**Robotic lawn mower with charging dock and canopy**

**Who it is for**
- Owners of family gardens who want the lawn cut without doing it themselves.
- The buyer is a garden brand that sells online. The set travels by parcel, and the owner puts it up alone with hand tools.

**What it does**
- Mows inside a buried or pegged boundary wire, returns to its dock and charges by itself.
- Cuts at least 250 mm wide. The owner sets the height without tools, at least from 30 to 50 mm.
- Climbs and crosses slopes of 25 degrees.
- Mows for two hours on a charge.

**Limits**
- Canopy: at most 950 mm wide, 1,100 mm long and 600 mm high. The mower drives in and out freely.
- Complete set: at most 25 kg. Mower: at most 14 kg, carried in one hand.

**Environment and loads**
- Outdoors from spring to autumn; the canopy may stay out in winter.
- Electronics withstand a garden hose (IPX5).
- Canopy roof carries 190 N of snow.
- Packed set survives a 500 mm drop on any face.

**Safety**
- EN 50636-2-107.
- The blade stops within 2 s when the mower is lifted, carried or stopped by hand.
- It notices a collision from any side.

**Must fit**
- The brand's battery voltage, 25.9 V.
- The brand's lithium-ion charger: constant 2 A up to 29.4 V.
- Boundary wire 2.7 mm across.

**Service**
- The owner changes blades with ordinary tools, without opening the electronics.

**Volume and maker**
- 20,000 sets a year.
- Made by a plastics moulder with a press shop. Its moulds have side slides but no unscrewing cores. Assembly is by hand, with straight screwdrivers.

**Design reasoning**

**What the slope asks**

I budget 12 kg for the mower, or 118 N. On 25 degrees the slope pulls with 118 × 0.423 = 50 N. Rolling in grass, at a tenth of the load, adds 11 N. The drive must push with 61 N.

The other load cases are 190 N of snow, a parcel drop and a hose. Packaging must hold the drop to about 20 g, which takes at least 500 / 20 = 25 mm of cushion travel.

**Two driven wheels and two casters**

One drive motor with a steered front axle is the first alternative. On 232 mm wheels it needs 61 × 0.116 = 7.1 N m, a second motor to steer, and room to turn. Two driven rear wheels need 3.5 N m each and turn the mower on the spot.

A single front caster would stand where the charging contacts and the dock's guide belong. Two casters, 164 mm apart, leave that space free.

Each brushed gearmotor gives 4.5 N m at 50 rpm and 10 N m at its peak. That drives the mower at π × 0.232 × 50 = 36 m/min. Gearbox, motor and encoder are 114 mm long, so two fit back to back in a tub 256 mm wide, with 28 mm between them.

The wheel's middle overhangs its 6901 bearing by 33 mm. With half the mower's weight on one wheel, the 12 mm shaft bends with 59 × 33 / 170 = 11 MPa, and the peak torque adds 10,000 / 339 = 29 MPa of shear. Together they make √(11² + 3 × 29²) = 51 MPa, against 235 for mild steel. That leaves room for knocks.

The shaft's flat would crush a plastic hub: at 10 N m its edge presses with about 124 MPa. A sintered steel hexagon, 20 mm across flats, spreads this to about 9 MPa in the glass-filled polypropylene wheel. Spiked EPDM tyres are stretched over the wheel and driven by keys.

**A cutter that screws up and down**

One rotor on a 60 W brushless motor sweeps 280 mm. Driving it directly saves a belt and its guard. Four hardened steel tips swing on shoulder screws, so they give way to a stone. At 3,000 rpm each pulls on its screw with 0.0086 × 0.115 × 314² = 98 N.

The motor stands in a cup that screws through a fixed drum. An ordinary thread of 5 mm lead would need six turns for 30 mm of travel, and would wind up the motor's cable. Twelve starts with a lead of 180 mm need only 60 degrees, which a lever gives.

Such a steep thread runs down by itself. A spring plunger on the lever therefore locks in one of seven notches, 5 mm of height apart. The drum has six short lugs instead of a full thread, so its mould opens straight.

The guard turns with the cup. Its comb lets grass in through gaps of 8 mm and reaches 4 mm below the cutting edges.

**Stopping the blade**

I estimate the rotor's inertia at 0.0012 kg m². Stopping it from 314 rad/s in 2 s takes 0.0012 × 314 / 2 = 0.19 N m on average, or 3 A at the motor's 0.066 N m/A. The driver shorts the windings to get it. The stop button does this and opens the drives' relay without the processor.

A caster drops 10 mm when the nose is lifted, and its magnet leaves a Hall switch. Lifting by the tail leaves the casters on the ground, so a pressure strip under the handle covers that case. If the tail is lifted by the shell instead, the bump and tilt sensors must act, which is to be tested.

**A shell that feels a collision**

Switches behind the bumper would feel only the nose. The whole ASA shell therefore floats on four rubber posts. Each gives about 1 mm for 3 N, so 25 N moves the shell 25 / 12 = 2 mm. A magnet under the shell shows this to a three-axis Hall sensor.

**Keeping the hose out**

Tub and lid are PC-ABS with 3.5 mm walls and a foam gasket. The lid's screws stand outside the wall, and the screw holes in the floor are blind. Die-cast aluminium flanges carry the wheel bearings and shaft seals; each flange has its own gasket outside its bolts. A rubber wiper seals the moving cup.

**Finding the charging pins**

A wedge in the dock runs between the casters with 4 mm to spare on each side. The 6 mm pins enter ports 40 mm wide, which leaves 17 mm on each side. They slide over nickel-plated bronze leaves, whose force acts across the way in and hardly pushes the mower out.

**A canopy that stands over its own feet**

The roof's load acts about 320 mm in front of the legs' heels. With feet that ran backward, the pegs would have to hold 190 × 0.32 = 61 N m. The feet run 409 mm forward instead, past the load.

Each leg is steel bar, 48 × 6 mm. At its lower bolt hole the snow gives 95 × 375 / 237 = 150 MPa, against a yield of 235. A welded gusset stiffens the bend.

The roof is bought twin-wall polycarbonate, bent cold into moulded brackets and extruded aluminium rails. It has 2.8 mm to grow: 953 × 0.000065 × 45 K = 2.8 mm. The sheet may therefore be cut short, never long.

**How 20,000 sets are made**

This volume pays for injection moulds. Walls carry draft, and slides form the side openings and the cup's outer thread. Flat metal parts are stamped, with all holes in one stroke where balance matters. The hub is turned, because its bore and spigot must run true. Gearmotors, blade motor, battery, bearings, seals, switches and the roof sheet are bought.

**Power and cables**

Seven cells in series give 25.9 V, and two in parallel 4.4 Ah. I estimate 1.9 A on average: 1.1 for the blade, 0.6 for the wheels and 0.2 for the electronics. The charger sets the current; the board only cuts the charge off when the pack is full, below 0 °C or above 45 °C.

The blade motor's leads hang in a loop inside the cup for its turn and lift. A flat cable to the nose runs under clips along the left wall. Leads from outside enter through grommets.

**Assembly and service**

1. Cutter, drum and cover go into the tub from above.
2. Tapped plates stand inside the side walls, so the drives are bolted on from outside with a straight driver.
3. Caster beam, guard and rotor follow from below.
4. Battery, boards and leads go in from above. The lid closes on its gasket.
5. Wheels go on, and the shell snaps onto its posts.

Blade tips come off from below with a hex key and a spanner. The canopy's legs take two M8 bolts each. One owner putting it up alone is still to be tried.

**Check against the brief**

The model doesn't yet have the three changes that this list asks for before release: its skirt is still the high one, without the comb behind, it lacks the bar round the tail with a second bump sensor, and its main board doesn't measure the charging current.

- Boundary wire and return to the dock: to be tested on a lawn. Two coils in the nose sense the coded pulses that the dock sends round the wire.
- Cutting width: met, 280 mm against 250.
- Cutting height: met, 25 to 55 mm against 30 to 50, by hand.
- Slope: torque met, 3.5 against 4.5 N m. Grip to be tested, up, down and across. Facing downhill, the rear wheels carry about half the weight and need a grip near 0.9, which only spikes in turf can give; if these slip, they must be longer. Facing uphill, the casters keep only some 13 N between them, so a bump may trip a lift switch. The controller must ride out such bumps, yet stop the blade within 2 s of a real lift.
- Two hours: to be tested. The average current gives 4.4 / 1.9 = 2.3 h; steady work at rated torque takes 6.1 A and gives 43 minutes.
- Canopy size: met, about 820 × 970 × 507 mm against 950 × 1,100 × 600. The mower, about 415 mm wide, passes between legs that stand 716 mm apart.
- Mass: 20 kg for the set and 12 kg for the mower by estimate; to be weighed. The handle across the tail takes one hand.
- IPX5: to be tested. The rubbing wiper is the weakest seal, since the cable hole above the cutter is open. If it leaks, that hole needs a grommet.
- Snow: the legs hold; brackets and sheet are to be tested, above all for creep. Wintering outdoors isn't shown: the brackets need a frost test, the painted legs a rust test.
- Parcel drop: to be tested. The packaging isn't drawn yet; the 758 × 953 mm roof sheet sets its size.
- EN 50636-2-107: missed until the skirt is lower and a comb stands behind; then to be tested. The guard is open below and the skirt stands 78 mm above the ground, so the foot test is the main risk. Before release, the shell's skirt in front and at the sides and a comb under the tub behind must come down until the test foot stops short of the blade, with the casters still free to swing and the height lever within reach. Trials must show how far, and the dock's kerbs may have to follow.
- Blade stop in 2 s: to be tested.
- Collision from any side: missed for low obstacles behind the mower and beside its wheels. There the shell ends more than 200 mm above the ground, and only a stalled wheel shows the blow. Elsewhere the shell senses it, but only weakly from the side behind the axle, where a blow also turns the shell on its posts: 60 mm behind the axle, 25 N moves the magnet 0.3 mm instead of 2. The threshold is to be tested. Before release, a bar hung from the shell must run round the tail and outside the wheels at the front bumper's height, and leave room for the hand at the handle. A side blow about 85 mm behind the axle would only turn the shell about its magnet, so a second magnet and sensor must find a place near the tail.
- Battery voltage, charger and wire: met. The 2.7 mm wire runs in a channel 5 mm wide and 2.8 deep, over turf that gives. A plain 29.4 V supply must not be used, because nothing on board regulates its current. Before release, the main board must therefore measure the charging current. Above 2.5 A, a quarter more than the brand's charger gives, it must cut the charge off until the mower leaves the pins.
- Blade change: met, from below with a 4 mm hex key and an 8 mm spanner.

design.py (build123d, millimetres) builds the pieces and their assembly, and ends with product, the parts list, where each made piece names the folder of its shop programs. Part 1 of 4:

FILE: design.py
"""Boundary-wire robotic mower, standing in its charging dock under its canopy.

The mower faces +y. Its axle lies over the origin; x runs to its right.
"""
import math
from functools import cache

from build123d import *


# ---- Drive wheels
PLATE_Z = 6  # the dock's running surface
WHEEL_R = 116
AXLE_Z = PLATE_Z + WHEEL_R
WHEEL_X = 140  # inner face of a wheel; the heights below run outward from it
RIM_R, RIM_WALL, RIM_WIDTH = 96, 3, 50
TYRE_R, TYRE_SEAM, TYRE_WIDTH = 100.5, 28, 52
SPIKES, SPIKE_ROWS, TYRE_STEP = 36, (6, 34.5, 46.5), 20
TYRE_KEYS, TYRE_BORE, TYRE_LIP = 6, RIM_R - 0.9, 1.6
WEB_Z, WEB_T = 32, 3.5
DRIVER_AF, DRIVER_L = 20, 22
SPOKES, HOOKS, DISC_TURN = 5, 3, 93
HOOK_R, HOOK_W, BARB, HOOK_CATCH = 91.5, 12, 1, WEB_Z - 0.1 - RIM_WIDTH
DISC_T, CAP_D, CAP_SPIGOT = 4, 40, 16
DISC_GATE_R = RIM_R - 1.1  # a flat on the rim keeps the gate's vestige off the tyre

# ---- Gearmotors and their flanges
SHAFT_D, SHAFT_FLAT, SHAFT_L = 12, 5, 44
GEARBOX_D, GEARBOX_L, MOTOR_D, MOTOR_L = 50, 42, 53, 62
MOTOR_PCD, PORT_D, ENCODER = 38, 55, (30, 10)
FLANGE_SIZE, FLANGE_T, FLANGE_BOSS = (66, 76), 4, 17
FLANGE_GASKET, FLANGE_GROOVE = (1.8, 4.8, 2.5), 1.6  # its edges from the flange's rim, and its thickness
FLANGE_BOLTS = [(u, v) for u in (-20, 20) for v in (-28, 28)]
NUT_PLATE, NUT_PLATE_T, NUT_PLATE_SEAT = (63, 70), 3, 5  # it stands on the floor, that far inside the flange
BEARING_Z, BEARING_D, BEARING_W = 2, 24, 6  # seat of a 6901 bearing, H7
SEAL_Z, SEAL_D, SEAL_W = 10, 22, 5  # seat of a 12 x 22 x 5 shaft seal, open to the outside
ANVIL_BORE = 20  # the shoulder between them passes the anvil that backs the bearing's inner ring

# ---- Tub and lid
WALL = 3.5
TUB_X, TUB_NOSE, RECESS_Y, RECESS_X = 128, 316, -65, 70
FLOOR_Z, TAIL_Z, RIM_Z, RIM_OUT = 87, 99, 173, 5
FLOOR_TOP = FLOOR_Z + WALL
TUB_DRAFT = math.tan(math.radians(1))
TUB_PLAN = [(RECESS_X, RECESS_Y, 6), (RECESS_X, -120, 6), (TUB_X, -113, 18), (TUB_X, 250, 60), (88, TUB_NOSE, 40)]
RECESS_STEPS = [(133, 4), (121, 8)]  # height, and how far the wall stands back under it
HANDLE_Y, HANDLE_W, HANDLE_Z = -125, 18, (165, 181)  # 36 for the fingers between it and the rim
GRIP_L, GRIP_PROUD, GRIP_PORT = 112, 2, (54, RECESS_Y, 145)  # the switch strip under the handle
SERVICE_PORT, TETHER = (-28, RECESS_Y + 8, 114), 27
LID_Z, LID_TOP, DECK_Z, DECK_Y = RIM_Z + 1, 211, 184, 233
LID_SCREWS = [(134, -75), (134, 55), (134, 140), (134, 222), (45, TUB_NOSE + 6), (RECESS_X - 8, RECESS_Y - 6)]
SWITCH_AT, VENT_AT = (-98, -82), (98, -82)
CHARGE_PORT, LIFT_PORT, GROMMET_WIRES = (-10, TUB_NOSE, 146), (10, TUB_NOSE, 146), 1.5
CLIP_X, CLIP_Z, CLIP_YS = -115, 160, (-45, 60, 185)

# ---- Boards and battery
BOARD_T = 1.6
MAIN_AT, MAIN_SIZE = (0, -10, 154), (170, 96)
MAIN_HOLES = [(-79, -42), (79, -42), (-79, 43), (79, 43), (-27, -33), (27, -33), (-27, 43), (27, 43), (0, 10)]
MAIN_PLUGS = {"battery": (-63, 40), "charge": (-42, 40), "switch": (-68, 4.5), "left motor": (-12, 42), "right motor": (12, 42), "blade power": (66, 40),
              "stop": (-68, -43), "sensors": (-47, -43), "panel": (-9, -43), "grip": (76, -28), "blade signals": (74, 8)}
BLADE_BOARD_AT, BLADE_BOARD_SIZE = (99, 140, 108), (44, 112)
BLADE_BOARD_HOLES = [(x, y) for x in (-16, 16) for y in (-51, 51)]
BLADE_PLUGS = {"power": (0, -50), "signals": (-12, -40), "Hall": (16, -12), "phases": (0, 50)}
BATTERY_Y, BATTERY_SIZE, BATTERY_Z = 267, (132, 70, 38), FLOOR_TOP + 2.2
CLAMP_X, CLAMP_Z = 78, BATTERY_Z + BATTERY_SIZE[2]
SENSOR_AT, SENSOR_SIZE, SENSOR_HOLES = (0, BATTERY_Y, 163), (150, 36), [(-45, 0), (45, 0)]
SENSOR_PLUGS = {"main": (-25, -11), "left lift": (-22, 12), "right lift": (22, 12)}
PANEL_BOARD_AT, PANEL_BOARD_SIZE, PANEL_PLUGS = (0, -8, -10.6), (140, 68), {"main": (26, 27), "rain": (-58, 28)}
PANEL_BOARD_HOLES = [(x, y) for x in (-43, 43) for y in (-28, 28)]
DOCK_BOARD_Z, DOCK_BOARD_SIZE = 140, (100, 50)
DOCK_BOARD_HOLES = [(x, y) for x in (-45, 45) for y in (-20, 20)]
DOCK_PLUGS = {"supply": (-32, -14), "loop": (32, -18), "pins": (-40, 6), "lamp": (34, 8)}
SIGNAL_PLUG_H, POWER_PLUG_H = 7, 11

# ---- Cutter but for the guard's comb
BLADE_Y, CUT_R, CUT_HEIGHT, CUT_RANGE = 155, 140, 40, (25, 55)
TIP_Z, TIP_SIZE, TIP_BOLT_R, TIP_BEVEL = PLATE_Z + CUT_HEIGHT, (50, 22, 1.2), 101, 25
TIP_SHOULDER, TIP_HEAD, TIP_THREAD_L, TIP_SOCKET = (8, TIP_SIZE[2] + 0.4), (13, 3), 11, (4, 2.2)
ROTOR_Z, ROTOR_T, ROTOR_R = TIP_Z + TIP_SHOULDER[1], 3, 113
HUB_Z, HUB_D, HUB_T, HUB_NECK, HUB_L, HUB_SPIGOT, HUB_PCD = ROTOR_Z + ROTOR_T, 40, 5, 18, 12, (12, 2.8), 28
SPINDLE_D, SET_SCREW_Z = 8, 8.2
GUARD_Z, GUARD_R, GUARD_RIM, GUARD_PILOT, GUARD_PCD, GUARD_GATE = 65, 147.5, 3.5, 50, 71, (52, 15)
COMB_Z, GUARD_TEETH, COMB_GAP = TIP_Z - 4, 60, 8
CUP_Z, CUP_R, CUP_TOP, SEAL_BOSS = GUARD_Z + 3, 44, 166, 4.5
BLADE_MOTOR_Z, BLADE_MOTOR_D, BLADE_MOTOR_L = CUP_Z + 3, 57, 62
STARTS, LEAD, THREAD_DEPTH, THREAD_TURN, LUGS, LUG_Z, LUG_TURN = 12, 180, 3, 106, 6, 143, 4  # a left-hand thread
HEIGHT_TURN = (CUT_RANGE[1] - CUT_HEIGHT) / LEAD * 360
LEVER_ANGLE, LEVER_W, LEVER_R, LOCK_Z = 160, 20, 155.5, 55  # the height lever, under the shell's left skirt
NOTCHES, QUADRANT_R, QUADRANT_T, QUADRANT_SCREWS = 7, GUARD_R + 4.5, 3.2, [(-117, 118), (-117, 205)]
LOCK_PIN_D, LOCK_STROKE, LOCK_THREAD_L = 5, 5, 9
STOP_ANGLE, STOP_RIB, STOP_R = 270, 3, 39
DRUM_Z, DRUM_TOP, DRUM_BORE, DRUM_R, DRUM_PCD = 100, LUG_Z + 9, CUP_R + THREAD_DEPTH + 0.3, 72, 130
COVER_Z, COVER_TOP, COVER_PORT = DRUM_Z + 3, 185, (0, -22)

# ---- Casters and their beam
CASTER_X, CASTER_Y, TRAIL, CASTER_R, CASTER_W = 82, 345, 17, 30, 28
CASTER_Z = PLATE_Z + CASTER_R
FORK_T, FORK_W, FORK_GAP, FORK_Z = 3, 26, 30, 76
COLLAR_Z, SOCKET_Z, SOCKET_TOP, CASTER_DROP = FORK_Z + FORK_T, 82, 105, 10
BUSH_BORE, BUSH_D, BUSH_L, BUSH_FLANGE = 8.04, 10.04, 6.5, (15, 1)  # flanged plain bearing 8 x 10
PIN_D, PIN_L, SPINDLE_TAIL = 6, 40, FORK_T + 8
PIN_GROOVE = (5, FORK_GAP + 2 * FORK_T + 0.15, 0.8)  # for an E-clip 5
SPINDLE_GROOVE = (7, SOCKET_TOP + BUSH_FLANGE[1] + CASTER_DROP - COLLAR_Z - 0.05, 1)  # for an E-clip 7
SPINDLE_SEAT = (7.98, SOCKET_Z - BUSH_FLANGE[1] - COLLAR_Z, 43)  # f7; it turns and slides in the bushes
LIFT_MAGNET, LIFT_SWITCH_Z, LIFT_SWITCH_PITCH, LIFT_SWITCH_T = (5, 3), COLLAR_Z + SPINDLE_SEAT[2] + 1.5, 28, 3.5
CASTER_SEAT = 10  # reamed H7
BEAM_T, BEAM_SCREWS = 3.5, [(104, 250), (82, 290)]
CONTACT_X, CONTACT_Y, CONTACT_Z, CONTACT_T, CONTACT_W = 30, 362, 104, 0.35, 36
CONTACT_FOOT, CONTACT_SCREW, CONTACT_KNEE, CONTACT_CROWN, CONTACT_LEAD_IN = 13, 7.5, 12, 24, (15, 7.5)  # from the bend at its root
CONTACT_PRESS, CONTACT_WIPE = 2.5, 10  # how far a pin bends its leaf down, and how far it slides over the crown
BUFFER_Y, BUFFER_Z = 391, 70

# ---- Shell
SHELL_WALL, SKIRT_Z, LEDGE_Z, HOOD_RISE = 3.5, 84, 123, 5
# Control net of the shell's right half: one row for each meridian from nose to tail, from the crown down to the skirt.
SHELL_NET = [
    [(0, 80, 263), (0, 190, 248), (0, 275, 224), (0, 352, 191), (0, 396, 161), (0, 414, 135), (0, 418, 110), (0, 420, 70)],
    [(5, 79, 263), (28, 188, 248), (48, 272, 224), (62, 346, 190), (70, 385, 161), (74, 403, 135), (75, 407, 110), (76, 409, 70)],
    [(10, 76, 263), (52, 175, 250), (90, 252, 232), (114, 306, 199), (127, 333, 166), (136, 349, 135), (139, 353, 110), (140, 355, 70)],
    [(14, 72, 263), (68, 155, 253), (118, 225, 238), (150, 271, 203), (172, 290, 170), (187, 303, 135), (191, 307, 110), (192, 308, 70)],
    [(17, 68, 263), (76, 130, 257), (128, 185, 245), (168, 232, 210), (192, 248, 175), (202, 254, 135), (205, 255, 110), (206, 256, 70)],
    [(19, 64, 263), (80, 100, 260), (134, 140, 253), (180, 170, 224), (197, 180, 185), (202, 183, 140), (204, 184, 110), (205, 184, 70)],
    [(20, 60, 263), (82, 70, 262), (138, 90, 258), (192, 100, 246), (199, 104, 218), (201, 105, 160), (203, 105, 115), (205, 105, 70)],
    [(19, 56, 263), (82, 40, 262), (140, 35, 259), (199, 32, 258), (200, 32, 246), (201, 32, 190), (202, 32, 130), (204, 32, 70)],
    [(17, 52, 263), (80, 10, 262), (140, -5, 257), (200, -20, 254), (201, -21, 240), (202, -22, 190), (203, -22, 130), (205, -22, 70)],
    [(14, 48, 263), (76, -15, 260), (136, -35, 254), (203, -55, 246), (206, -58, 230), (207, -60, 190), (208, -61, 130), (210, -62, 70)],
    [(11, 45, 263), (66, -35, 259), (118, -62, 254), (157, -75, 236), (163, -81, 218), (166, -85, 185), (167, -87, 130), (168, -89, 70)],
    [(8, 43, 263), (50, -45, 258), (92, -92, 258), (107, -99, 239), (118, -110, 212), (121, -115, 185), (122, -117, 130), (123, -119, 70)],
    [(4, 41, 263), (28, -50, 258), (52, -102, 258), (60, -107, 239), (64, -121, 212), (66, -126, 185), (66, -128, 130), (67, -130, 70)],
    [(0, 40, 263), (0, -52, 258), (0, -104, 258), (0, -109, 239), (0, -123, 212), (0, -128, 185), (0, -130, 130), (0, -132, 70)],
]
# Lower edge of the shell from the side (y, z, radius): tail, fender, wheel arch, skirt.
SHELL_EDGE = [(-200, 212), (-104, 213, 20), (-47, 233, 60), (36, 255, 100), (102, 208, 110), (129, 150, 120), (132, SKIRT_Z), (520, SKIRT_Z)]
# The waist between fender and nose: height, y at the fender's lip, the two corners of its wall, y where it leaves the nose.
WAIST = [(LEDGE_Z, 126, (180, 156), (173, 220), 248), (170, 117, (176, 146), (169, 223), 260), (205, 99, (167, 128), (162, 227), 275),
         (232, 72, (155, 104), (151, 232), 290), (250, 44, (143, 72), (141, 238), 300), (266, 0, (128, 25), (130, 244), 310)]
OPENING_PLAN = [(0, -68, 400), (86, -62, 24), (89, 64, 200), (78, 221, 34)]
OPENING_LIP = [(-90, 243), (65, 249, 100), (240, 219)]
HOOD_PLAN = [(66, 230, 20), (71, 326, 30)]
BUMPER_T, BUMPER_Z, BUMPER_Y = 3, (82, 122), 133
PIN_PORT, PIN_PORT_TOP = (40, 14), 113  # the nose may come in 17 to either side

# ---- Shell posts and the bump sensor's magnet
REAR_POST, FRONT_POST = (113, -30), (85, 256)
POST_H, STUD_L, STUD_OUT = 19, 8, 5.5
HEAD_D, HEAD_L, HEAD_NECK, HEAD_FLANGE, HEAD_TAIL = 6, 13, (4.9, 6.3, 9.2), (11, 1.5), (5, 3)
SOCKET_T, SOCKET_PITCH = 3, 26
SOCKET_LAND, SOCKET_RAMP, SOCKET_PLAY = 0.4, 25, 0.15  # the lips' land, the degrees of their release ramp to the axis, and its play under the head
BUMP_MAGNET, BUMP_MAGNET_Z = (12, 5), DECK_Z + 3

# ---- Panel
PANEL_GASKET, PANEL_GAP = (8, 17, 3), 1.8  # its band's width, its eyes' diameter and its thickness; the lid's bosses set the gap
PANEL_Z, PANEL_TILT, PANEL_DRAFT, PANEL_FOOT = 265.5, 4, math.tan(math.radians(18)), LID_TOP + PANEL_GAP
PANEL_PLAN = [(0, -56, 400), (74, -50, 16), (77, 62, 200), (57, 195, 20)]
PANEL_ROOF = [(-110, 0), (62, 0, 150), (260, -51)]
PANEL_FLANGE = [(99, RECESS_Y - 1, 10), (108, 10, 60), (108, 110, 100), (100, 229, 28)]
PANEL_BACK = -60.5  # under the shell, its back wall stands steeper
PANEL_SCREWS = [(93, -57), (102, 25), (101, 120), (80, 219)]
DISPLAY_Y, DISPLAY_SIZE, KEY_D = -10, (76, 38), 13
KEYS = [(x, y) for x in (-57, 57) for y in (-25, 6)]
KEY_SWITCH_H, KEY_PLAY, KEY_SQUEEZE = 2.5, 0.3, 0.6
STOP_AT, STOP_D, STOP_TRAVEL = (50, 50), 25, 3
KEYPAD_SIZE, KEYPAD_Y, KEYPAD_T = (138, 78), -7, 0.5
PANEL_PORT = (0, 45)
RAIN_PINS, RAIN_Z = [(-5, 206.5), (5, 206.5)], -54  # in a niche of the front wall, open to the sky

# ---- Dock
DOCK_WALL, LANE_X, LANE_END, STEP_Y, STEP_Z, KERB_Y, KERB_Z = 3.2, 128, 394, 111, 24, (296, 350), 48
DOCK_PLAN = [(256, -175, 3), (253, 112, 300), (232, 250, 600), (186, 385, 300), (151, 456, 120), (100, 510, 70), (0, 528, 300)]
# A wedge between the casters centres the nose within 4 before the pins enter; outside them the lane widens for their swing
GUIDE_X, GUIDE_NOSE, GUIDE_Y, SWING_X = CASTER_X - CASTER_W / 2 - 4, (30, 160), 275, 138
WIRE_X, WIRE_SLOT_Y = 60, -158  # the boundary wire runs under the plate, in line with the right coil
GRIP_PITCH, GRIP_FIRST, GRIP_COUNT, GRIP_X = 10, -165, 27, (126, 248)
PEGS = [(224, -123, PLATE_Z), (156, 419, STEP_Z)]
TOWER_PLAN = [(139, 331), (139, 490, 55), (0, 499, 400)]
TOWER_ROOF = [(280, 214), (430, 188, 900), (540, 171)]
TOWER_CHEEK = [(280, 205), (345, 198, 10), (387, 171, 50), (395, STEP_Z), (600, STEP_Z)]  # its upright edge leans 3 degrees
TOWER_SCREWS = [(145, 403), (78, 501)]
TOWER_LAMP, DOCK_GATE = (0, 468), (0, 140)
TOWER_GATE = (TOWER_SCREWS[1][0], TOWER_SCREWS[1][1] - 5.5)  # under a lug; a pocket in the plate takes its vestige
HATCH_X, HATCH_TOP, HATCH_LAP, HATCH_Y, HATCH_SCREWS = 57, 160, 5, 487, [(-44, 94), (44, 94)]  # in the tower's back
BULKHEAD_Y, BULKHEAD_T, BULKHEAD_X, BULKHEAD_TOP, BULKHEAD_TAB = 432, 3, 131, 182, 80
CHARGE_PIN_D, CHARGE_PIN_L, CHARGE_PIN_TAIL = 6, BULKHEAD_Y - CONTACT_Y - CONTACT_CROWN + CONTACT_WIPE, 11
DOCK_BOARD_GAP, LEAD_CLIP_AT = 11, (8, 50)

# ---- Canopy
BRACKET_X, BRACKET_W, LATTICE_W, RIB_T = 382, 56, 30, 2.6
ARC_CENTRE, SHEET_R, SHEET_T, GROOVE = (-72, -1054), 1553, 5, 8
TIP_ANGLE, HEEL_ANGLE, SHEET_END = 98.4, 62.75, 62.81  # ends of the bracket and of the sheet on the roof's arc
BARREL_R, RAIL_R, RAIL_END = 13, 9, 2.7  # the rails end clear of the coves in the brackets' grooves
SHEET_W, SHEET_PLAY = 758, 2.8  # the sheet has room to grow in the sun, in both grooves and in the front rail
CAP_TILT, CAP_SCREW_X, CAP_PAD, CAP_SEAT, CAP_NOSE = 20, 16, 15.6, 17.2, 21.5
LEAN, HEEL_Y, TOE_Y, LEG_W, LEG_T, LEG_BEND, LEG_L = 26.5, 488, 79, 48, 6, 8, 345
LEG_BOLTS, FOOT_HOLES, PAD_T, PAD_END, TAB_RISE, BOLT_BOSS = (126, 310), (107, 325), 4.4, 372, 2.4, 5
FOOT_HOLE, FOOT_SINK = 9, 17
GUSSET_Y, GUSSET_UP, GUSSET_T = 350, 60, 4
CHORD = [(560, 115), (450, 210), (350, 281), (250, 337), (150, 391), (92, 426), (52, 462), (20, 510)]
WINDOWS = [
    ([(52, 515), (76, 462), (128, 419)], (250, 356, 6), [(229, 404), (224, 440), (246, 490)]),
    ([(272, 490), (236, 446), (237, 410), (285, 352)], (368, 290, 6), [(351, 355), (353, 405), (384, 455)]),
    ([(410, 455), (364, 412), (362, 345), (398, 278)], (452, 225, 6), [(446, 305), (459, 355), (530, 400)]),
]
LAST_WINDOW = [(600, 372), (505, 370), (461, 328), (460, 258), (498, 192), (575, 130)]
BRANCHES = [((227, 428), (212, 458), (180, 479)), ((354, 385), (340, 424), (308, 452)), ((459, 348), (454, 386), (430, 416))]
RINGS = [(250, 356), (365, 288), (446, 228)]
NOSE_WEB = [(-235, 487), (-60, 474, 900), (110, 420), (60, 500), (-80, 505)]

PILOT, CLEAR, SMALL_PILOT = 2.8, 3.9, 2.3  # holes for thread-forming screws of 3.5 and 2.9
COVE, RIB_COVE = 1.5, 1.2  # radius of the inside corners between moulded walls, and at the foot of a tall rib
SHUT_OFF = 3.2  # lean of the edges at which a mould's halves shut on each other
ON_FLOOR = (Align.CENTER, Align.CENTER, Align.MIN)
CUT = Mode.SUBTRACT


# ---------------------------------------------------------------- Drafted bodies
def tan(degrees):
    return math.tan(math.radians(degrees))


def polar(radius, degrees):
    return radius * math.cos(math.radians(degrees)), radius * math.sin(math.radians(degrees))


def both(half):
    """The right half of an outline, followed by its mirror image."""
    return [*half, *((-c[0], *c[1:]) for c in reversed(half) if c[0])]


def pairs(places):
    return [(side * p[0], *p[1:]) for p in places for side in (1, -1)]


def oblong(width, length, radius=0, at=(0, 0)):
    return [(at[0] + i * width / 2, at[1] + j * length / 2, radius) for i, j in ((1, -1), (1, 1), (-1, 1), (-1, -1))]


def flowing(points):
    """Corners that are rounded as far as their neighbours allow."""
    return [(*p, None) for p in points]


def outline(corners, inset=0.0, z=0.0):
    """A closed wire through corners (x, y, radius), moved inward by inset."""
    points = [Vector(c[0], c[1], z) for c in corners]
    sense = math.copysign(1, sum(a.X * b.Y - a.Y * b.X for a, b in zip(points, points[1:] + points[:1])))
    bends = []
    for k, corner in enumerate(corners):
        before, after = points[k] - points[k - 1], points[(k + 1) % len(points)] - points[k]
        u, v = before.normalized(), after.normalized()
        turn = math.atan2(u.cross(v).Z, u.dot(v))
        lead = math.tan(abs(turn) / 2)
        radius = corner[2] if len(corner) > 2 else 0
        if radius is None:
            radius = 0.47 * min(before.length, after.length) / lead
        apex = points[k] + Vector(-u.Y - v.Y, u.X + v.X) * (sense * inset / (1 + u.dot(v)))
        radius = radius and max(radius - inset * sense * math.copysign(1, turn), 0.5)
        crown = apex + (v - u).normalized() * (radius * (math.hypot(1, lead) - 1)) if radius else None
        bends.append((apex - u * (radius * lead), crown, apex + v * (radius * lead)))
    edges = []
    for (start, crown, end), following in zip(bends, bends[1:] + bends[:1]):
        if crown is not None:
            edges.append(Edge.make_three_point_arc(start, crown, end))
        edges.append(Edge.make_line(end, following[0]))
    return Wire(edges)


def prism(corners, *levels):
    """A body through an outline at several levels, each (z, inset)."""
    if len(levels) == 2 and levels[0][1] == levels[1][1]:
        return Solid.extrude(Face(outline(corners, levels[0][1], levels[0][0])), (0, 0, levels[1][0] - levels[0][0]))
    return Solid.make_loft([outline(corners, inset, z) for z, inset in levels], ruled=True)


def drafted(corners, root, tip, draft=1.0, inset=0.0):
    """An outline that narrows from the height root to the height tip."""
    return prism(corners, (root, inset), (tip, inset + abs(tip - root) * tan(draft)))


def across(profile, half=400):
    """A side view (y, z, radius), drawn out along x."""
    return Plane.YZ * prism(profile, (-half, 0), (half, 0))


def under(line, drop=0.0, half=400):
    """All that lies under a line in the side view."""
    return Plane.YZ * prism([*line, (line[-1][0], -300), (line[0][0], -300)], (-half, drop), (half, drop))


def turned(corners):
    """A half section (radius, z, corner radius), revolved about z."""
    return Solid.revolve(Face(Plane.XZ * outline(corners)), 360, Axis.Z)


def rod(diameter, z0, z1, at=(0, 0)):
    return Solid.make_cylinder(diameter / 2, abs(z1 - z0), Plane((*at[:2], min(z0, z1))))


def ring(inside, outside, z0, z1):
    return turned([(inside / 2, z0), (outside / 2, z0), (outside / 2, z1), (inside / 2, z1)])


def boss(diameter, root, tip, at=(0, 0), draft=0.7):
    """A drafted boss or core pin, with that diameter at its tip."""
    height = abs(tip - root)
    return Solid.make_cone(diameter / 2 + height * tan(draft), diameter / 2, height, Plane((*at[:2], root), z_dir=(0, 0, tip - root)))


def pilot(diameter, mouth, floor, at=(0, 0)):
    """A drafted hole for a thread-forming screw, with that diameter halfway down."""
    return boss(diameter - abs(floor - mouth) * tan(0.55), mouth, floor, at, 0.55)


def rib(start, end, root, tip, thickness=1.6):
    """A drafted rib from start to end, with that thickness at its tip."""
    run = Vector(*end) - Vector(*start)
    side = Vector(-run.Y, run.X).normalized() * (thickness / 2)
    corners = [tuple(p)[:2] for p in (Vector(*start) - side, Vector(*end) - side, Vector(*end) + side, Vector(*start) + side)]
    return prism(corners, (root, -abs(tip - root) * tan(0.55)), (tip, 0))


def creases(part, sense=1):
    """The sharp inside corners of a body; with sense -1 its sharp outside edges, which are the inside corners round a room."""
    normals, found = {}, []
    for face in part.faces():
        for edge in face.edges():
            normal = face.normal_at(edge @ 0.5)
            if sense * normals.setdefault(edge, normal).cross(normal).dot(edge % 0.5) > 0.5:
                found.append(edge)
    return ShapeList(found)


def around(shape, count, start=0.0):
    return [Rot(0, 0, start + 360 * k / count) * shape for k in range(count)]


def circle_of(diameter, count, start=0.0):
    return [polar(diameter / 2, start + 360 * k / count) for k in range(count)]


def shifted(places, at):
    return [(p[0] + at[0], p[1] + at[1]) for p in places]


def hexagon(flats):
    return circle_of(flats / math.cos(math.radians(30)), 6)


# ---------------------------------------------------------------- Shell, bumper and panel
def b_spline(points, knots, t):
    """A point of a cubic B-spline, by de Boor's rule."""
    span = max(k for k in range(3, len(points)) if knots[k] <= t)
    row = points[span - 3:span + 1]
    for level in (1, 2, 3):
        shares = [(t - knots[i]) / (knots[i + 4 - level] - knots[i]) for i in range(span - 3 + level, span + 1)]
        row = [tuple(p + (q - p) * s for p, q in zip(a, b)) for a, b, s in zip(row, row[1:], shares)]
    return row[0]


def shell_point(round_, down):
    """The shell's skin: round_ counts meridians from the nose, down runs from 0 at the crown to 5 at the skirt."""
    net = SHELL_NET + [[(-x, y, z) for x, y, z in row] for row in SHELL_NET[-2:0:-1]]
    first = math.floor(round_)
    four = [b_spline(net[(first + k) % len(net)], [0, 0, 0, 0, 1, 2, 3, 4, 5, 5, 5, 5], down) for k in (-1, 0, 1, 2)]
    return Vector(b_spline(four, range(-3, 5), round_ - first))


@cache
def skin():
    """Rings of points with their normals, from the crown to the skirt. Each starts at the tail."""
    meridians, rings = 2 * len(SHELL_NET) - 2, 31
    rows = []
    for j in range(rings):
        down, row = 5 * j / (rings - 1), []
        for i in range(2 * meridians):
            at = (i + meridians) / 2
            along = shell_point(at + 0.05, down) - shell_point(at - 0.05, down)
            fall = shell_point(at, min(down + 0.05, 5)) - shell_point(at, max(down - 0.05, 0))
            x, y, z = along.cross(fall)
            row.append((shell_point(at, down), Vector(0, 0, 1) if j == 0 else Vector(x, y, z * (j < rings - 1)).normalized()))
        rows.append(row)
    return rows


@cache
def dome(depth):
    """The shell's smooth body, that far under its skin."""
    return Solid.make_loft([Wire(Edge.make_spline([p - n * depth for p, n in row], periodic=True, parameters=list(range(len(row) + 1)))) for row in skin()])


def waist(depth):
    """The hollow in the right flank, deepened by depth."""
    return Solid.make_loft([outline([(215, lip), (*rear, 45), (*front, 7), (215, out), (240, 190)], -0.95 * depth, z - depth * (1 if z == LEDGE_Z else 0.6))
                            for z, lip, rear, front, out in WAIST])


@cache
def shell_body(depth):
    hood = dome(depth - HOOD_RISE) & prism(both(HOOD_PLAN), (170, depth - 6), (255, depth + 9))
    flank = waist(depth)
    return dome(depth).fuse(hood).cut(flank, flank.mirror(Plane.YZ))


def charging_notches(inset=0.0):
    half, lean = PIN_PORT[0] / 2 + 1, (PIN_PORT_TOP - 60) * tan(SHUT_OFF)
    return [Plane.XZ.offset(-370) * prism([(x - half - lean, 60), (x + half + lean, 60), (x + half, PIN_PORT_TOP, 6), (x - half, PIN_PORT_TOP, 6)], (-150, inset), (0, inset))
            for x in (-CONTACT_X, CONTACT_X)]


def charging_ports():
    return [Plane.XZ.offset(-404) * prism(oblong(*PIN_PORT, 5, (x, CONTACT_Z)), (-65, 0), (0, 0)) for x in (-CONTACT_X, CONTACT_X)]


def post_places():
    """Foot of each shell post."""
    return pairs([(*REAR_POST, LID_TOP), (*FRONT_POST, DECK_Z)])


def socket_screws():
    return [(x + side * SOCKET_PITCH / 2, y, z + POST_H + SOCKET_T) for x, y, z in post_places() for side in (-1, 1)]


def shell_height(x, y, depth):
    return max(point.Z for point, _ in dome(depth).find_intersection_points(Axis((x, y, 0), (0, 0, 1))))


def socket_boss(x, y, z, root):
    """It ends in the middle of the sloping wall."""
    slope = [shell_height(x + i, y + j, SHELL_WALL / 2) - root for i, j in ((1, 0), (0, 1))]
    return boss(7, root + 6, z, (x, y)).split(Plane((x, y, root), z_dir=(-slope[0], -slope[1], 1)), Keep.BOTTOM)


@cache
def make_shell():
    opening = both(OPENING_PLAN)
    with BuildPart() as shell:
        add(shell_body(0) - shell_body(SHELL_WALL))
        add([under(SHELL_EDGE), *charging_notches()], mode=CUT)
        # Lip round the panel's opening
        add((prism(opening, (205, -3.8), (275, -3)) & dome(SHELL_WALL / 2)) - under(OPENING_LIP))
        add(prism(opening, (205, -1.4), (275, 0.2)), mode=CUT)
        # Bosses for the post sockets
        roots = [(x, y, z, shell_height(x, y, SHELL_WALL / 2)) for x, y, z in socket_screws()]
        add([socket_boss(*root) for root in roots])
        add([pilot(PILOT, z, max(root - 2, z + 10.6), (x, y)) for x, y, z, root in roots], mode=CUT)
        # A tube under the hood carries the bump sensor's magnet
        (d, thick), at = BUMP_MAGNET, SENSOR_AT[:2]
        add(boss(d + 3.6, 245, BUMP_MAGNET_Z, at, 0.55) & dome(SHELL_WALL / 2 - HOOD_RISE))
        add([rod(d + 0.1, BUMP_MAGNET_Z, BUMP_MAGNET_Z + thick, at), boss(d - 2, BUMP_MAGNET_Z + thick, 245, at, 0.55) & dome(SHELL_WALL - HOOD_RISE)], mode=CUT)
        fillet([edge for edge in creases(shell.part) if not edge.is_closed and edge.center().Z > PIN_PORT_TOP + 1], COVE)
    return shell.part


@cache
def make_bumper():
    low, high = BUMPER_Z
    with BuildPart() as bumper:
        add(dome(-BUMPER_T) & across([(BUMPER_Y, low), (460, low), (460, high), (BUMPER_Y, high, 3)]))
        add(dome(0), mode=CUT)
        # Ports for the dock's pins
        add(charging_ports(), mode=CUT)
        # Dimple near each end
        add([Plane.YZ * prism(oblong(8, 20, 3.5, (BUMPER_Y + 20, (low + high) / 2)), (side * 205.4, 0), (side * 215, 0)) for side in (-1, 1)], mode=CUT)
    return bumper.part


PANEL = Pos(0, 0, PANEL_Z) * Rot(PANEL_TILT, 0, 0)  # the keypad's face is the panel's own z = 0


def panel_body(depth):
    with BuildPart() as body:
        add(prism(both(PANEL_PLAN), (-85, depth * 1.05 - 85 * PANEL_DRAFT), (5, depth * 1.05 + 5 * PANEL_DRAFT)))
        add(under(PANEL_ROOF, depth), mode=Mode.INTERSECT)
        add(drafted(oblong(400, 400, 0, (0, PANEL_BACK + 200)), -90, 10, 3, depth - 90 * tan(3)), mode=Mode.INTERSECT)
        x, y = RAIN_PINS[1]
        add(prism(oblong(2 * x + 11, 30, 3, (0, y + 11)), (RAIN_Z - depth, -depth), (0, -depth - 1.5)), mode=CUT)
    return body.part


@cache
def make_panel():
    level, room = PANEL.inverse(), panel_body(3)
    board_top = PANEL_BOARD_AT[2] + BOARD_T
    with BuildPart() as panel:
        add(panel_body(0))
        add(level * drafted(both(PANEL_FLANGE), PANEL_FOOT, PANEL_FOOT + 3, 6))
        fillet([edge for edge in creases(panel.part) if abs((PANEL * edge).center().Z - PANEL_FOOT - 3) < 0.1], COVE)
        add([room.fillet(COVE, creases(room, -1).filter_by_position(Axis.Z, -45, 0)), level * prism(oblong(400, 700), (150, 0), (PANEL_FOOT, 0))], mode=CUT)
        add([boss(23, -2.5, 0, STOP_AT, 5), *(boss(6, -2, board_top, p) for p in shifted(PANEL_BOARD_HOLES, PANEL_BOARD_AT))])
        add([boss(22, -6, -3, STOP_AT, 5), *(pilot(SMALL_PILOT, board_top, -2.2, p) for p in shifted(PANEL_BOARD_HOLES, PANEL_BOARD_AT))], mode=CUT)
        with BuildSketch():
            with Locations((0, DISPLAY_Y)):
                RectangleRounded(*DISPLAY_SIZE, 1.5)
            with Locations(*KEYS):
                Circle(KEY_D / 2 + 0.25)
            with Locations(STOP_AT):
                Circle(16.2 / 2)  # takes a 16 mm stop switch
        extrude(amount=-3, mode=CUT)
        with BuildSketch():
            with Locations((0, DISPLAY_Y)):
                RectangleRounded(DISPLAY_SIZE[0] + 8.4, DISPLAY_SIZE[1] + 8.4, 3)
        extrude(amount=-1, mode=CUT)
        add([level * rod(4.2, PANEL_FOOT - 1, PANEL_FOOT + 4, p) for p in pairs(PANEL_SCREWS)] + [rod(3.2, RAIN_Z - 3, RAIN_Z, p) for p in RAIN_PINS], mode=CUT)
    return panel.part


def make_window():
    with BuildPart() as window:
        with BuildSketch():
            RectangleRounded(DISPLAY_SIZE[0] + 8, DISPLAY_SIZE[1] + 8, 3)
        extrude(amount=1)
    return window.part


def make_keypad_film():
    with BuildPart() as film:
        with BuildSketch():
            with Locations((0, KEYPAD_Y)):
                RectangleRounded(*KEYPAD_SIZE, 12)
            with Locations((0, DISPLAY_Y)):
                RectangleRounded(*DISPLAY_SIZE, 1.5, mode=CUT)
            with Locations(*KEYS):
                Circle(KEY_D / 2 + 0.25, mode=CUT)
        extrude(amount=KEYPAD_T)
    return film.part


def make_key():
    """A silicone key: the panel holds its shoulder and squeezes its skirt onto the board by a tenth. Its nub stands clear of the tactile switch until its crown is dented."""
    board, r = PANEL_BOARD_AT[2] + BOARD_T, KEY_D / 2
    foot, nub = board - KEY_SQUEEZE, board + KEY_SWITCH_H + KEY_PLAY
    with BuildPart() as key:
        add(turned([(0, 1.2), (r, 1.2, 1), (r, -3), (r + 1.8, -3), (r + 1.8, foot), (r + 0.4, foot), (r + 0.4, -4.2), (r - 1.2, -4.2), (r - 1.2, -0.3), (2, -0.3), (1.8, nub), (0, nub)]))
    return key.part


def make_panel_gasket():
    """A band under the edge of the panel's flange, with an eye round each screw's boss."""
    (band, eye, thick), edge, screws = PANEL_GASKET, both(PANEL_FLANGE), pairs(PANEL_SCREWS)
    with BuildPart() as gasket:
        with BuildSketch():
            add(Face(outline(edge), [outline(edge, band)]))
            with Locations(*screws):
                Circle(eye / 2)
                Circle(7.5 / 2, mode=CUT)
            add(Face(outline(edge)), mode=Mode.INTERSECT)
        extrude(amount=thick, dir=(0, 0, 1))
    return gasket.part


def post_head_profile():
    (flange, thick), (tail, long), r = HEAD_FLANGE, HEAD_TAIL, HEAD_D / 2
    return [(0, -long), (tail / 2, -long), (tail / 2, 0), (flange / 2, 0), (flange / 2, thick), (r, thick), (r, thick + HEAD_L - 2.5), (r - 0.8, thick + HEAD_L), (0, thick + HEAD_L)]


def make_post_head():
    """The steel pin on top of a post. The socket's fingers catch under its head."""
    d, low, high = HEAD_NECK
    with BuildPart() as head:
        add(turned(post_head_profile()))
        add(ring(d, HEAD_D + 1, HEAD_FLANGE[1] + low, HEAD_FLANGE[1] + high), mode=CUT)
    return head.part


POST_STUD, POST_HEAD = Pos(0, 0, STUD_L - STUD_OUT), Pos(0, 0, POST_H - HEAD_FLANGE[1])


def make_post():
    """Rubber post, bonded to its stud and its head. It gives 1 mm sideways for 3 N."""
    with BuildPart() as post:
        add(turned([(0, 0), (7.5, 0), (7.5, 6, 1), (4.5, 8.5, 1), (4.5, 12, 1), (7, 14.5, 1), (7, POST_H), (0, POST_H)]))
        add([POST_STUD * make_hex_bolt(4, STUD_L), POST_HEAD * make_post_head()], mode=CUT)
    return post.part


SOCKET_H, SOCKET_NECK = HEAD_NECK[2] + 0.3, HEAD_NECK[0] / 2 + 0.1
SOCKET_LIP = HEAD_NECK[2] - SOCKET_PLAY - (HEAD_D / 2 - SOCKET_NECK) / tan(SOCKET_RAMP)


def socket_bore():
    r, mouth = HEAD_D / 2 + 0.1, SOCKET_NECK + (SOCKET_H - SOCKET_LIP) * tan(SOCKET_RAMP)
    return turned([(0, 0), (r + 0.9, 0), (r + 0.2, 0.7), (r + 0.2, SOCKET_T), (r, HEAD_NECK[1]), (SOCKET_NECK, SOCKET_LIP - SOCKET_LAND), (SOCKET_NECK, SOCKET_LIP), (mouth, SOCKET_H), (0, SOCKET_H)])


def make_post_socket():
    """Four fingers spread by 0.45 over the post's head: it goes on with 45 N, and off with 160."""
    with BuildPart() as socket:
        with BuildSketch():
            SlotOverall(SOCKET_PITCH + 12, 14)
            with GridLocations(SOCKET_PITCH, 0, 2, 1):
                Circle(CLEAR / 2, mode=CUT)
        extrude(amount=SOCKET_T)
        add(turned([(0, SOCKET_T), (HEAD_D / 2 + 2.15, SOCKET_T), (HEAD_NECK[0] / 2 + 1.8, SOCKET_H), (0, SOCKET_H)]))
        add(socket_bore(), mode=CUT)
        add([prism(oblong(*size), (SOCKET_T, 0), (SOCKET_H, -0.1)) for size in ((12, 1.2), (1.2, 12))], mode=CUT)
    return socket.part


# ---------------------------------------------------------------- Tub and lid
@cache
def tub_body(depth):
    """The tub without its rim, that far under its outer face. It runs on above the rim for depth > 0."""
    steps = [drafted(oblong(2 * RECESS_X - 8 - back, 40, 5, (0, RECESS_Y + back - 20)), 80, z + depth, 1, -depth - (z - 80) * TUB_DRAFT) for z, back in RECESS_STEPS]
    with BuildPart() as body:
        add(prism(both([(x, y, max(r, depth + 2 * COVE)) for x, y, r in TUB_PLAN]), *((z, depth + (RIM_Z - z) * TUB_DRAFT) for z in (80, RIM_Z + 2 * depth))))
        # The floor rises behind the motors, and the wall under the handle steps back.
        add(under([(-140, TAIL_Z + 8), (-104, TAIL_Z, 40), (-54, TAIL_Z, 10), (-42, FLOOR_Z, WALL + 2), (340, FLOOR_Z)], -depth), mode=CUT)
        if depth == WALL:
            fillet(creases(body.part, -1).filter_by_position(Axis.Z, 0, AXLE_Z), COVE)
        add([step.fillet(COVE + depth, step.edges().group_by(Axis.Z)[-1]) for step in steps], mode=CUT)
        if depth == WALL:
            fillet(creases(body.part, -1).filter_by(Axis.X).filter_by_position(Axis.Z, 0, RECESS_STEPS[0][0]), COVE)
    return body.part


HANDLE_PLAN = [*both([(RECESS_X + 3, HANDLE_Y + 4), (RECESS_X + 3, HANDLE_Y + 4 + HANDLE_W), (0, HANDLE_Y + HANDLE_W, 600)]), (0, HANDLE_Y, 600)]


def handle_body(depth):
    low, high = HANDLE_Z
    bar = prism(HANDLE_PLAN, (low - depth, depth + 0.3), (RIM_Z, depth), (high - 2 - depth, depth + 0.3), (high - depth, depth + 2))
    return bar.cut(*(Pos(side * (RECESS_X + 14 - depth), 0, 0) * prism(oblong(40, 400), (RIM_Z - depth, 0), (high + 1, -0.3)) for side in (-1, 1)))


def side_ports():
    """The motors' ports with their bolt holes, in the right wall."""
    return [MOTOR_PLACE * rod(d, -8, 2, p) for d, p in [(PORT_D, (0, 0)), *((4.5, p) for p in FLANGE_BOLTS)]]


def service_ports():
    """The port, and the hole for its plug's tether."""
    return [Pos(*SERVICE_PORT) * Rot(90, 0, 0) * s for s in (prism(oblong(20, 6, 2.5), (-6, 0), (3, 0)), rod(3.5, -6, 3, (TETHER, 0)))]


def grommet_place(port):
    """On the tub's drafted wall; z points inward."""
    x, y, z = port
    outward = math.copysign(1, y)
    return Pos(x, y - outward * (RIM_Z - z) * TUB_DRAFT, z) * Rot(90 * outward, 0, 0)


def grommet_port(port):
    return grommet_place(port) * rod(9, -2, 6)


def nut_plate_seat():
    """Two pads on the right wall, and two guides with lips that hold the nut plate upright."""
    face, edge = TUB_X - NUT_PLATE_SEAT, NUT_PLATE[1] / 2 + 0.5
    lip = face - NUT_PLATE_T - 0.4
    pads = [prism(oblong(3, 9, 0, (face + 1.5, side * FLANGE_BOLTS[1][1])), (FLOOR_Z + 1, 0), (AXLE_Z + 26, 0)) for side in (-1, 1)]
    guide = [(face + 2, edge), (lip, edge), (lip, edge - 3.5), (lip - 1.8, edge - 3.5), (lip - 1.8, edge + 1.8), (face + 2, edge + 1.8)]
    return pads + [prism([(x, side * y) for x, y in guide], (FLOOR_Z + 1, -0.2), (AXLE_Z - 12, 0)) for side in (-1, 1)]


def tall_boss(place, floor, top):
    """A hollow post, the pocket that cores it out from below, and the hole for its screw."""
    return boss(7.4, floor + 1, top, place, 1), boss(3.8, floor - 1, top - 13, place, 1), pilot(SMALL_PILOT, top, top - 11, place)


MOTOR_PLACE = Pos(TUB_X, 0, AXLE_Z) * Rot(0, 90, 0)
HALF_TURN = Rot(0, 0, 180)

@cache
def make_tub():
    plan, blade = both(TUB_PLAN), (0, BLADE_Y)
    posts = [(p, FLOOR_Z, MAIN_AT[2]) for p in shifted(MAIN_HOLES, MAIN_AT)]
    posts += [(p, FLOOR_Z, CLAMP_Z) for p in pairs([(CLAMP_X, BATTERY_Y)])]
    posts += [(p, FLOOR_Z, BLADE_BOARD_AT[2]) for p in shifted(BLADE_BOARD_HOLES, BLADE_BOARD_AT)]
    posts += [((CLIP_X, y), FLOOR_Z, CLIP_Z) for y in CLIP_YS]
    with BuildPart() as tub:
        add(tub_body(0))
        # Rim with the ears for the lid's screws, and the carrying handle
        add([drafted(plan, RIM_Z, RIM_Z - 4, 4, -RIM_OUT), drafted(plan, RIM_Z - 3, RIM_Z - 9, 3, -1.2)])
        fillet(creases(tub.part).group_by(Axis.Z)[-1], 0.8)  # a larger cove would make the rim sink
        add([handle_body(0), *(boss(7.6, RIM_Z, RIM_Z - 13, p) for p in pairs(LID_SCREWS))])
        # Seats for the motor flanges
        seat = MOTOR_PLACE * prism(oblong(*FLANGE_SIZE, 10), (-2.5, -0.2), (0, 0))
        add([seat, HALF_TURN * seat])
        add([tub_body(WALL), handle_body(WALL) & prism(oblong(2 * RECESS_X + 0.4, 400), (150, 0), (190, 0.6))], mode=CUT)
        # Posts for the boards, the battery clamp and the cable clips
        add([tall_boss(*post)[0] & tub_body(WALL / 3) for post in posts])
        add([s for post in posts for s in tall_boss(*post)[1:]], mode=CUT)
        # Bosses for the drum and the caster beam
        drum, beam = shifted(circle_of(DRUM_PCD, LUGS), blade), pairs(BEAM_SCREWS) + QUADRANT_SCREWS
        add([boss(7.5, FLOOR_Z + 1, DRUM_Z, p) for p in drum] + [boss(7.5, FLOOR_Z + 1, FLOOR_Z + 16, p) for p in beam])
        add([pilot(PILOT, DRUM_Z, DRUM_Z - 10.7, p) for p in drum]
            + [pilot(PILOT, FLOOR_Z, FLOOR_Z + 13.5, p) for p in beam] + [pilot(PILOT, RIM_Z, RIM_Z - 13, p) for p in pairs(LID_SCREWS)], mode=CUT)
        # Ribs: the battery's pocket, across the floor, and up the walls beside the motors
        width, length, _ = BATTERY_SIZE
        add([rib((side * (TUB_X - 3), 42), (side * (TUB_X - 16), 42), FLOOR_Z + 1, AXLE_Z + 28, 1.8) for side in (-1, 1)])
        fillet([edge for edge in creases(tub.part).filter_by_position(Axis.Y, 40, 44) if abs(edge.center().X) > TUB_X - 18], RIB_COVE)
        add([rib((side * (width / 2 + 1.6), BATTERY_Y - 28), (side * (width / 2 + 1.6), BATTERY_Y + 28), FLOOR_Z + 1, FLOOR_Z + 16) for side in (-1, 1)]
            + [rib((-55, BATTERY_Y + side * (length / 2 + 1.6)), (55, BATTERY_Y + side * (length / 2 + 1.6)), FLOOR_Z + 1, FLOOR_Z + 12) for side in (-1, 1)]
            + [rib((-TUB_X + 3, y), (TUB_X - 3, y), FLOOR_Z + 1, FLOOR_Z + 12) for y in (42, 72)])
        foot = prism(oblong(NUT_PLATE_T, NUT_PLATE[1] + 1, 0, (TUB_X - NUT_PLATE_SEAT - NUT_PLATE_T / 2, 0)), (FLOOR_TOP, 0), (FLOOR_TOP + COVE, 0))
        add([foot, HALF_TURN * foot], mode=CUT)  # the floor is flat under the nut plates
        add([turn * s for turn in (Pos(), HALF_TURN) for s in nut_plate_seat()])
        # Openings
        add([*side_ports(), *(HALF_TURN * s for s in side_ports()), *service_ports(), *map(grommet_port, (CHARGE_PORT, LIFT_PORT, GRIP_PORT)), rod(2 * CUP_R + 1, FLOOR_Z, FLOOR_TOP, blade)], mode=CUT)
        with BuildSketch(Plane.XY.offset(TAIL_Z)):
            with Locations(SWITCH_AT):
                Rectangle(19.2, 12.9)  # snap-in rocker switch
            with Locations(VENT_AT):
                Circle(4)
        extrude(amount=WALL, mode=CUT)
        add(drafted(oblong(27, 18, 2, SWITCH_AT), TAIL_Z + WALL + 0.5, TAIL_Z + 2.5), mode=CUT)  # the switch's claws take a wall of 2.5
    return tub.part


def lid_body(depth):
    with BuildPart() as body:
        add(prism(both(TUB_PLAN), (LID_Z - 2 * depth, depth), (LID_TOP + 2, depth + 0.9)))
        add(under([(-140, LID_TOP), (DECK_Y, LID_TOP, WALL + 2), (DECK_Y + 3, DECK_Z, 2), (340, DECK_Z)], depth), mode=Mode.INTERSECT)
        if depth == WALL:
            fillet(creases(body.part, -1).filter_by_position(Axis.Z, LID_Z, LID_TOP), COVE)
        # A pocket in each rear corner
        add([Pos(side * TUB_X, -112, 0) * Rot(0, 0, side * -40) * drafted(oblong(24, 16, 3), LID_TOP + 3, 197 - depth, 2, -depth) for side in (-1, 1)], mode=CUT)
    return body.part


@cache
def make_lid():
    plan = both(TUB_PLAN)
    with BuildPart() as lid:
        add(lid_body(0))
        add(drafted(plan, LID_Z, LID_Z + 3, 4, -RIM_OUT))
        fillet(creases(lid.part).group_by(Axis.Z)[0], COVE)
        add([boss(7.8, RIM_Z, LID_Z + 3, p) for p in pairs(LID_SCREWS)])
        add(lid_body(WALL), mode=CUT)
        # Bosses for the posts and the panel, and ribs
        add([boss(10, z - 1, z - 11.5, (x, y)) for x, y, z in post_places()] + [boss(7, LID_TOP - 1, LID_TOP - 13, p) for p in pairs(PANEL_SCREWS)]
            + [boss(7, LID_TOP - 1, PANEL_FOOT, p) for p in pairs(PANEL_SCREWS)])
        add([rib((-TUB_X + 1.5, y), (TUB_X - 1.5, y), LID_TOP - 1, LID_TOP - 11) for y in (-48, 0, 80, 150)])
        add([rod(5, z - 8, z, (x, y)) for x, y, z in post_places()] + [pilot(PILOT, PANEL_FOOT, LID_TOP - 11, p) for p in pairs(PANEL_SCREWS)]
            + [rod(CLEAR, RIM_Z, LID_Z + 3, p) for p in pairs(LID_SCREWS)] + [rod(30, LID_TOP - WALL, LID_TOP, PANEL_PORT)], mode=CUT)
    return lid.part


def make_lid_gasket():
    with BuildPart() as gasket:
        add(prism(both(TUB_PLAN), (0, -1.8), (1.5, -1.8)))
        add(prism(both(TUB_PLAN), (0, WALL), (1.5, WALL)), mode=CUT)
    return gasket.part


def make_service_plug():
    """Its bead springs out behind the tub's wall. It is peeled out by its tab, and hangs on its tether."""
    back = -WALL - 0.3
    with BuildPart() as plug:
        add([prism(oblong(26, 9, 3.5), (0.1, 0), (2, 0.4)), prism(oblong(20.5, 6.5, 2.7), (0.1, 0), (back, 0), (back - 0.6, -0.3), (back - 2.2, 0.8))])
        add(drafted(oblong(16, 2.4, 1), back - 2.2, -0.5), mode=CUT)
        add(drafted(oblong(11, 2.8, 1, (-6, 0)), 1, 12, 2))
        button = turned([(0, 1.6), (3.2, 1.6), (3.4, 0.1), (1.9, 0.1), (1.9, back), (2.5, back - 0.4), (1.2, back - 2.6), (0, back - 2.6)])
        add([prism(oblong(TETHER - 12, 3.5, 0, (TETHER / 2 + 6, 0)), (0.1, 0), (1.3, 0.1)), Pos(TETHER, 0) * button])
    return plug.part


def make_battery_pad():
    with BuildPart() as pad:
        with BuildSketch():
            RectangleRounded(BATTERY_SIZE[0] - 4, BATTERY_SIZE[1] - 4, 4)
        extrude(amount=3)
    return pad.part


def make_battery_clamp():
    """Bridges the battery, and carries the sensor board."""
    top = SENSOR_AT[2] - CLAMP_Z
    with BuildPart() as clamp:
        add(drafted(oblong(2 * CLAMP_X + 12, 30, 6), 0, 3))
        add([rib((-CLAMP_X, y), (CLAMP_X, y), 1, 11) for y in (-12, 12)] + [tall_boss(p, 0, top)[0] for p in SENSOR_HOLES])
        add([s for p in SENSOR_HOLES for s in tall_boss(p, 0, top)[1:]] + [rod(3.3, 0, 3, p) for p in pairs([(CLAMP_X, 0)])], mode=CUT)
    return clamp.part


# ---------------------------------------------------------------- Drive wheels
def make_motor_flange():
    with BuildPart() as flange:
        add(drafted(oblong(*FLANGE_SIZE, 10), 0, FLANGE_T, 3))
        add([boss(29.6, 1, FLANGE_BOSS, draft=1.5), turned([(GEARBOX_D / 2 + 0.1, 0), (GEARBOX_D / 2 + 0.3, -4), (PORT_D / 2 - 0.35, -4), (PORT_D / 2 - 0.1, 0)])])
        seat, back = BEARING_D / 2, BEARING_Z + BEARING_W
        add(turned([(0, 0), (seat + 0.5, 0), (seat, 0.5), (seat, back), (ANVIL_BORE / 2 + 0.1, back), (ANVIL_BORE / 2, SEAL_Z),
                    (SEAL_D / 2, SEAL_Z), (SEAL_D / 2, FLANGE_BOSS - 0.5), (SEAL_D / 2 + 0.5, FLANGE_BOSS), (0, FLANGE_BOSS)]), mode=CUT)
        # The gasket's groove runs outside the bolts.
        outer, inner, _ = FLANGE_GASKET
        rim = oblong(*FLANGE_SIZE, 10)
        add(prism(rim, (0, outer - 0.3), (FLANGE_GROOVE, outer - 0.2)) - prism(rim, (0, inner + 0.3), (FLANGE_GROOVE, inner + 0.2)), mode=CUT)
        add([boss(4.4, FLANGE_T, 0, p, 3) for p in FLANGE_BOLTS + circle_of(MOTOR_PCD, 4, 45)], mode=CUT)
    return flange.part


def make_flange_gasket():
    outer, inner, thick = FLANGE_GASKET
    with BuildPart() as gasket:
        add(prism(oblong(*FLANGE_SIZE, 10), (0, outer), (thick, outer)))
        add(prism(oblong(*FLANGE_SIZE, 10), (0, inner), (thick, inner)), mode=CUT)
    return gasket.part


def make_nut_plate(thread=4):
    """Takes the flange's four bolts inside the tub's wall."""
    with BuildPart() as plate:
        with BuildSketch():
            RectangleRounded(*NUT_PLATE, 4)
            Circle(MOTOR_D / 2 + 0.4, mode=CUT)
            with Locations(*FLANGE_BOLTS):
                Circle(thread / 2, mode=CUT)
        extrude(amount=NUT_PLATE_T)
    return plate.part


def make_wheel_driver():
    with BuildPart() as driver:
        add(prism([(*p, 1) for p in hexagon(DRIVER_AF)], (0, 0), (DRIVER_L, 0)))
        add(rod(SHAFT_D + 0.06, 0, DRIVER_L) & prism(oblong(20, 20, 0, (SHAFT_FLAT + 0.03 - 10, 0)), (0, 0), (DRIVER_L, 0)), mode=CUT)
    return driver.part


def hook_plan(inside, outside, width):
    return [(inside, -width / 2), (outside, -width / 2), (outside, width / 2), (inside, width / 2)]


@cache
def make_wheel_core():
    """The tyres are stretched over its rim, between a flange at the inner end and the disc at the outer."""
    bore, web_top, hub_foot, step = RIM_R - RIM_WALL, WEB_Z + WEB_T, WEB_Z - DRIVER_L + 1, RIM_WIDTH - TYRE_LIP
    with BuildPart() as core:
        add(turned([(2.7, WEB_Z), (bore - 0.3, WEB_Z, COVE), (bore + 0.1, 0), (RIM_R + 1.8, 0), (RIM_R + 1.7, TYRE_LIP), (RIM_R, TYRE_LIP),
                    (RIM_R - 0.45, step), (bore + 1.2, step), (bore + 1.1, RIM_WIDTH), (bore - 0.1, RIM_WIDTH), (bore - 0.3, web_top, COVE), (2.7, web_top)]))
        # Hub, ribs, and the keys that drive the tyres
        add(drafted([(*p, 4) for p in hexagon(DRIVER_AF + 7)], WEB_Z + 1, hub_foot))
        fillet(creases(core.part).filter_by_position(Axis.Z, WEB_Z - 1, WEB_Z + 1), COVE)
        add(around(rib((12.5, 0), (bore + 1, 0), WEB_Z + 1, 16, 2), 6))
        add(around(prism(hook_plan(RIM_R - 1, RIM_R + 1.2, 4), (1, 0), (RIM_WIDTH - 4, 0.45)), TYRE_KEYS, 15))
        add([prism([(*p, 1) for p in hexagon(DRIVER_AF)], (hub_foot, -0.26), (WEB_Z, -0.05)), rod(5.4, WEB_Z, web_top)], mode=CUT)
        # Windows for the disc's hooks; beside each, the web is flat for its barb.
        window, flat = (hook_plan(HOOK_R - 3.6, HOOK_R + reach, HOOK_W + 1) for reach in (0.1, BARB - 0.05))
        for plan, z0, z1 in ((window, WEB_Z, web_top), (flat, WEB_Z - COVE, WEB_Z), (flat, web_top, web_top + COVE)):
            add(around(prism(plan, (z0, 0), (z1, 0)), HOOKS, DISC_TURN), mode=CUT)
    return core.part


def spike(height):
    root, tip = (Plane.YZ.offset(r) * outline(oblong(w, h, 0, (0, height))) for r, w, h in ((TYRE_R - 1, 8.4, 11), (WHEEL_R - 0.03, 4.8, 6.5)))
    return Solid.make_loft([root, tip], ruled=True)


def tyre(inside, rows, tread=()):
    """inside, tread: its bore and the raised start of its tread as lines of (radius, z), from the inner end outward."""
    z0, z1 = inside[0][1], inside[-1][1]
    with BuildPart() as part:
        add(turned([*(tread or [(TYRE_R, z0)]), (TYRE_R, z1), *reversed(inside)]))
        add([s for height, turn in rows for s in around(spike(height), SPIKES, turn)])
        add(around(prism(hook_plan(RIM_R - 1, RIM_R + 1.2, 4), (z0, 0), (min(z1, RIM_WIDTH - 3.8), 0)), TYRE_KEYS, 15), mode=CUT)
    return part.part


@cache
def make_inner_tyre():
    tread = [(TYRE_R + 1, 0), (TYRE_R + 1, TYRE_STEP), (TYRE_R, TYRE_STEP + 1.2)]  # the ridge round the band is a step, which leaves the mould
    return tyre([(RIM_R + 1.8, 0), (RIM_R + 1.8, TYRE_LIP), (TYRE_BORE, TYRE_LIP), (TYRE_BORE, TYRE_SEAM)], [(SPIKE_ROWS[0], 0)], tread)


@cache
def make_outer_tyre():
    lip, step = RIM_R - RIM_WALL + 1.2, RIM_WIDTH - TYRE_LIP
    inside = [(TYRE_BORE, TYRE_SEAM), (TYRE_BORE, step), (lip, step), (lip, RIM_WIDTH), (RIM_R - 0.3, RIM_WIDTH), (RIM_R - 0.3, TYRE_WIDTH)]
    return tyre(inside, [(SPIKE_ROWS[1], 180 / SPIKES), (SPIKE_ROWS[2], 0)])


def hook_window():
    """Over each hook's barb the rim is notched, for the mould's steel."""
    return prism(hook_plan(HOOK_R - 0.4, RIM_R + 3, 19), (HOOK_CATCH, 0.4), (DISC_T + 1, 0))


def hook_flanks():
    """A hook widens toward its root; the steel over its barb shuts along that lean."""
    half = HOOK_W / 2 - 0.15
    return across(both([(half - 0.85, HOOK_CATCH - 4), (half, HOOK_CATCH - 1), (half + (2 - HOOK_CATCH) * tan(SHUT_OFF), 1)]), RIM_R + 5)
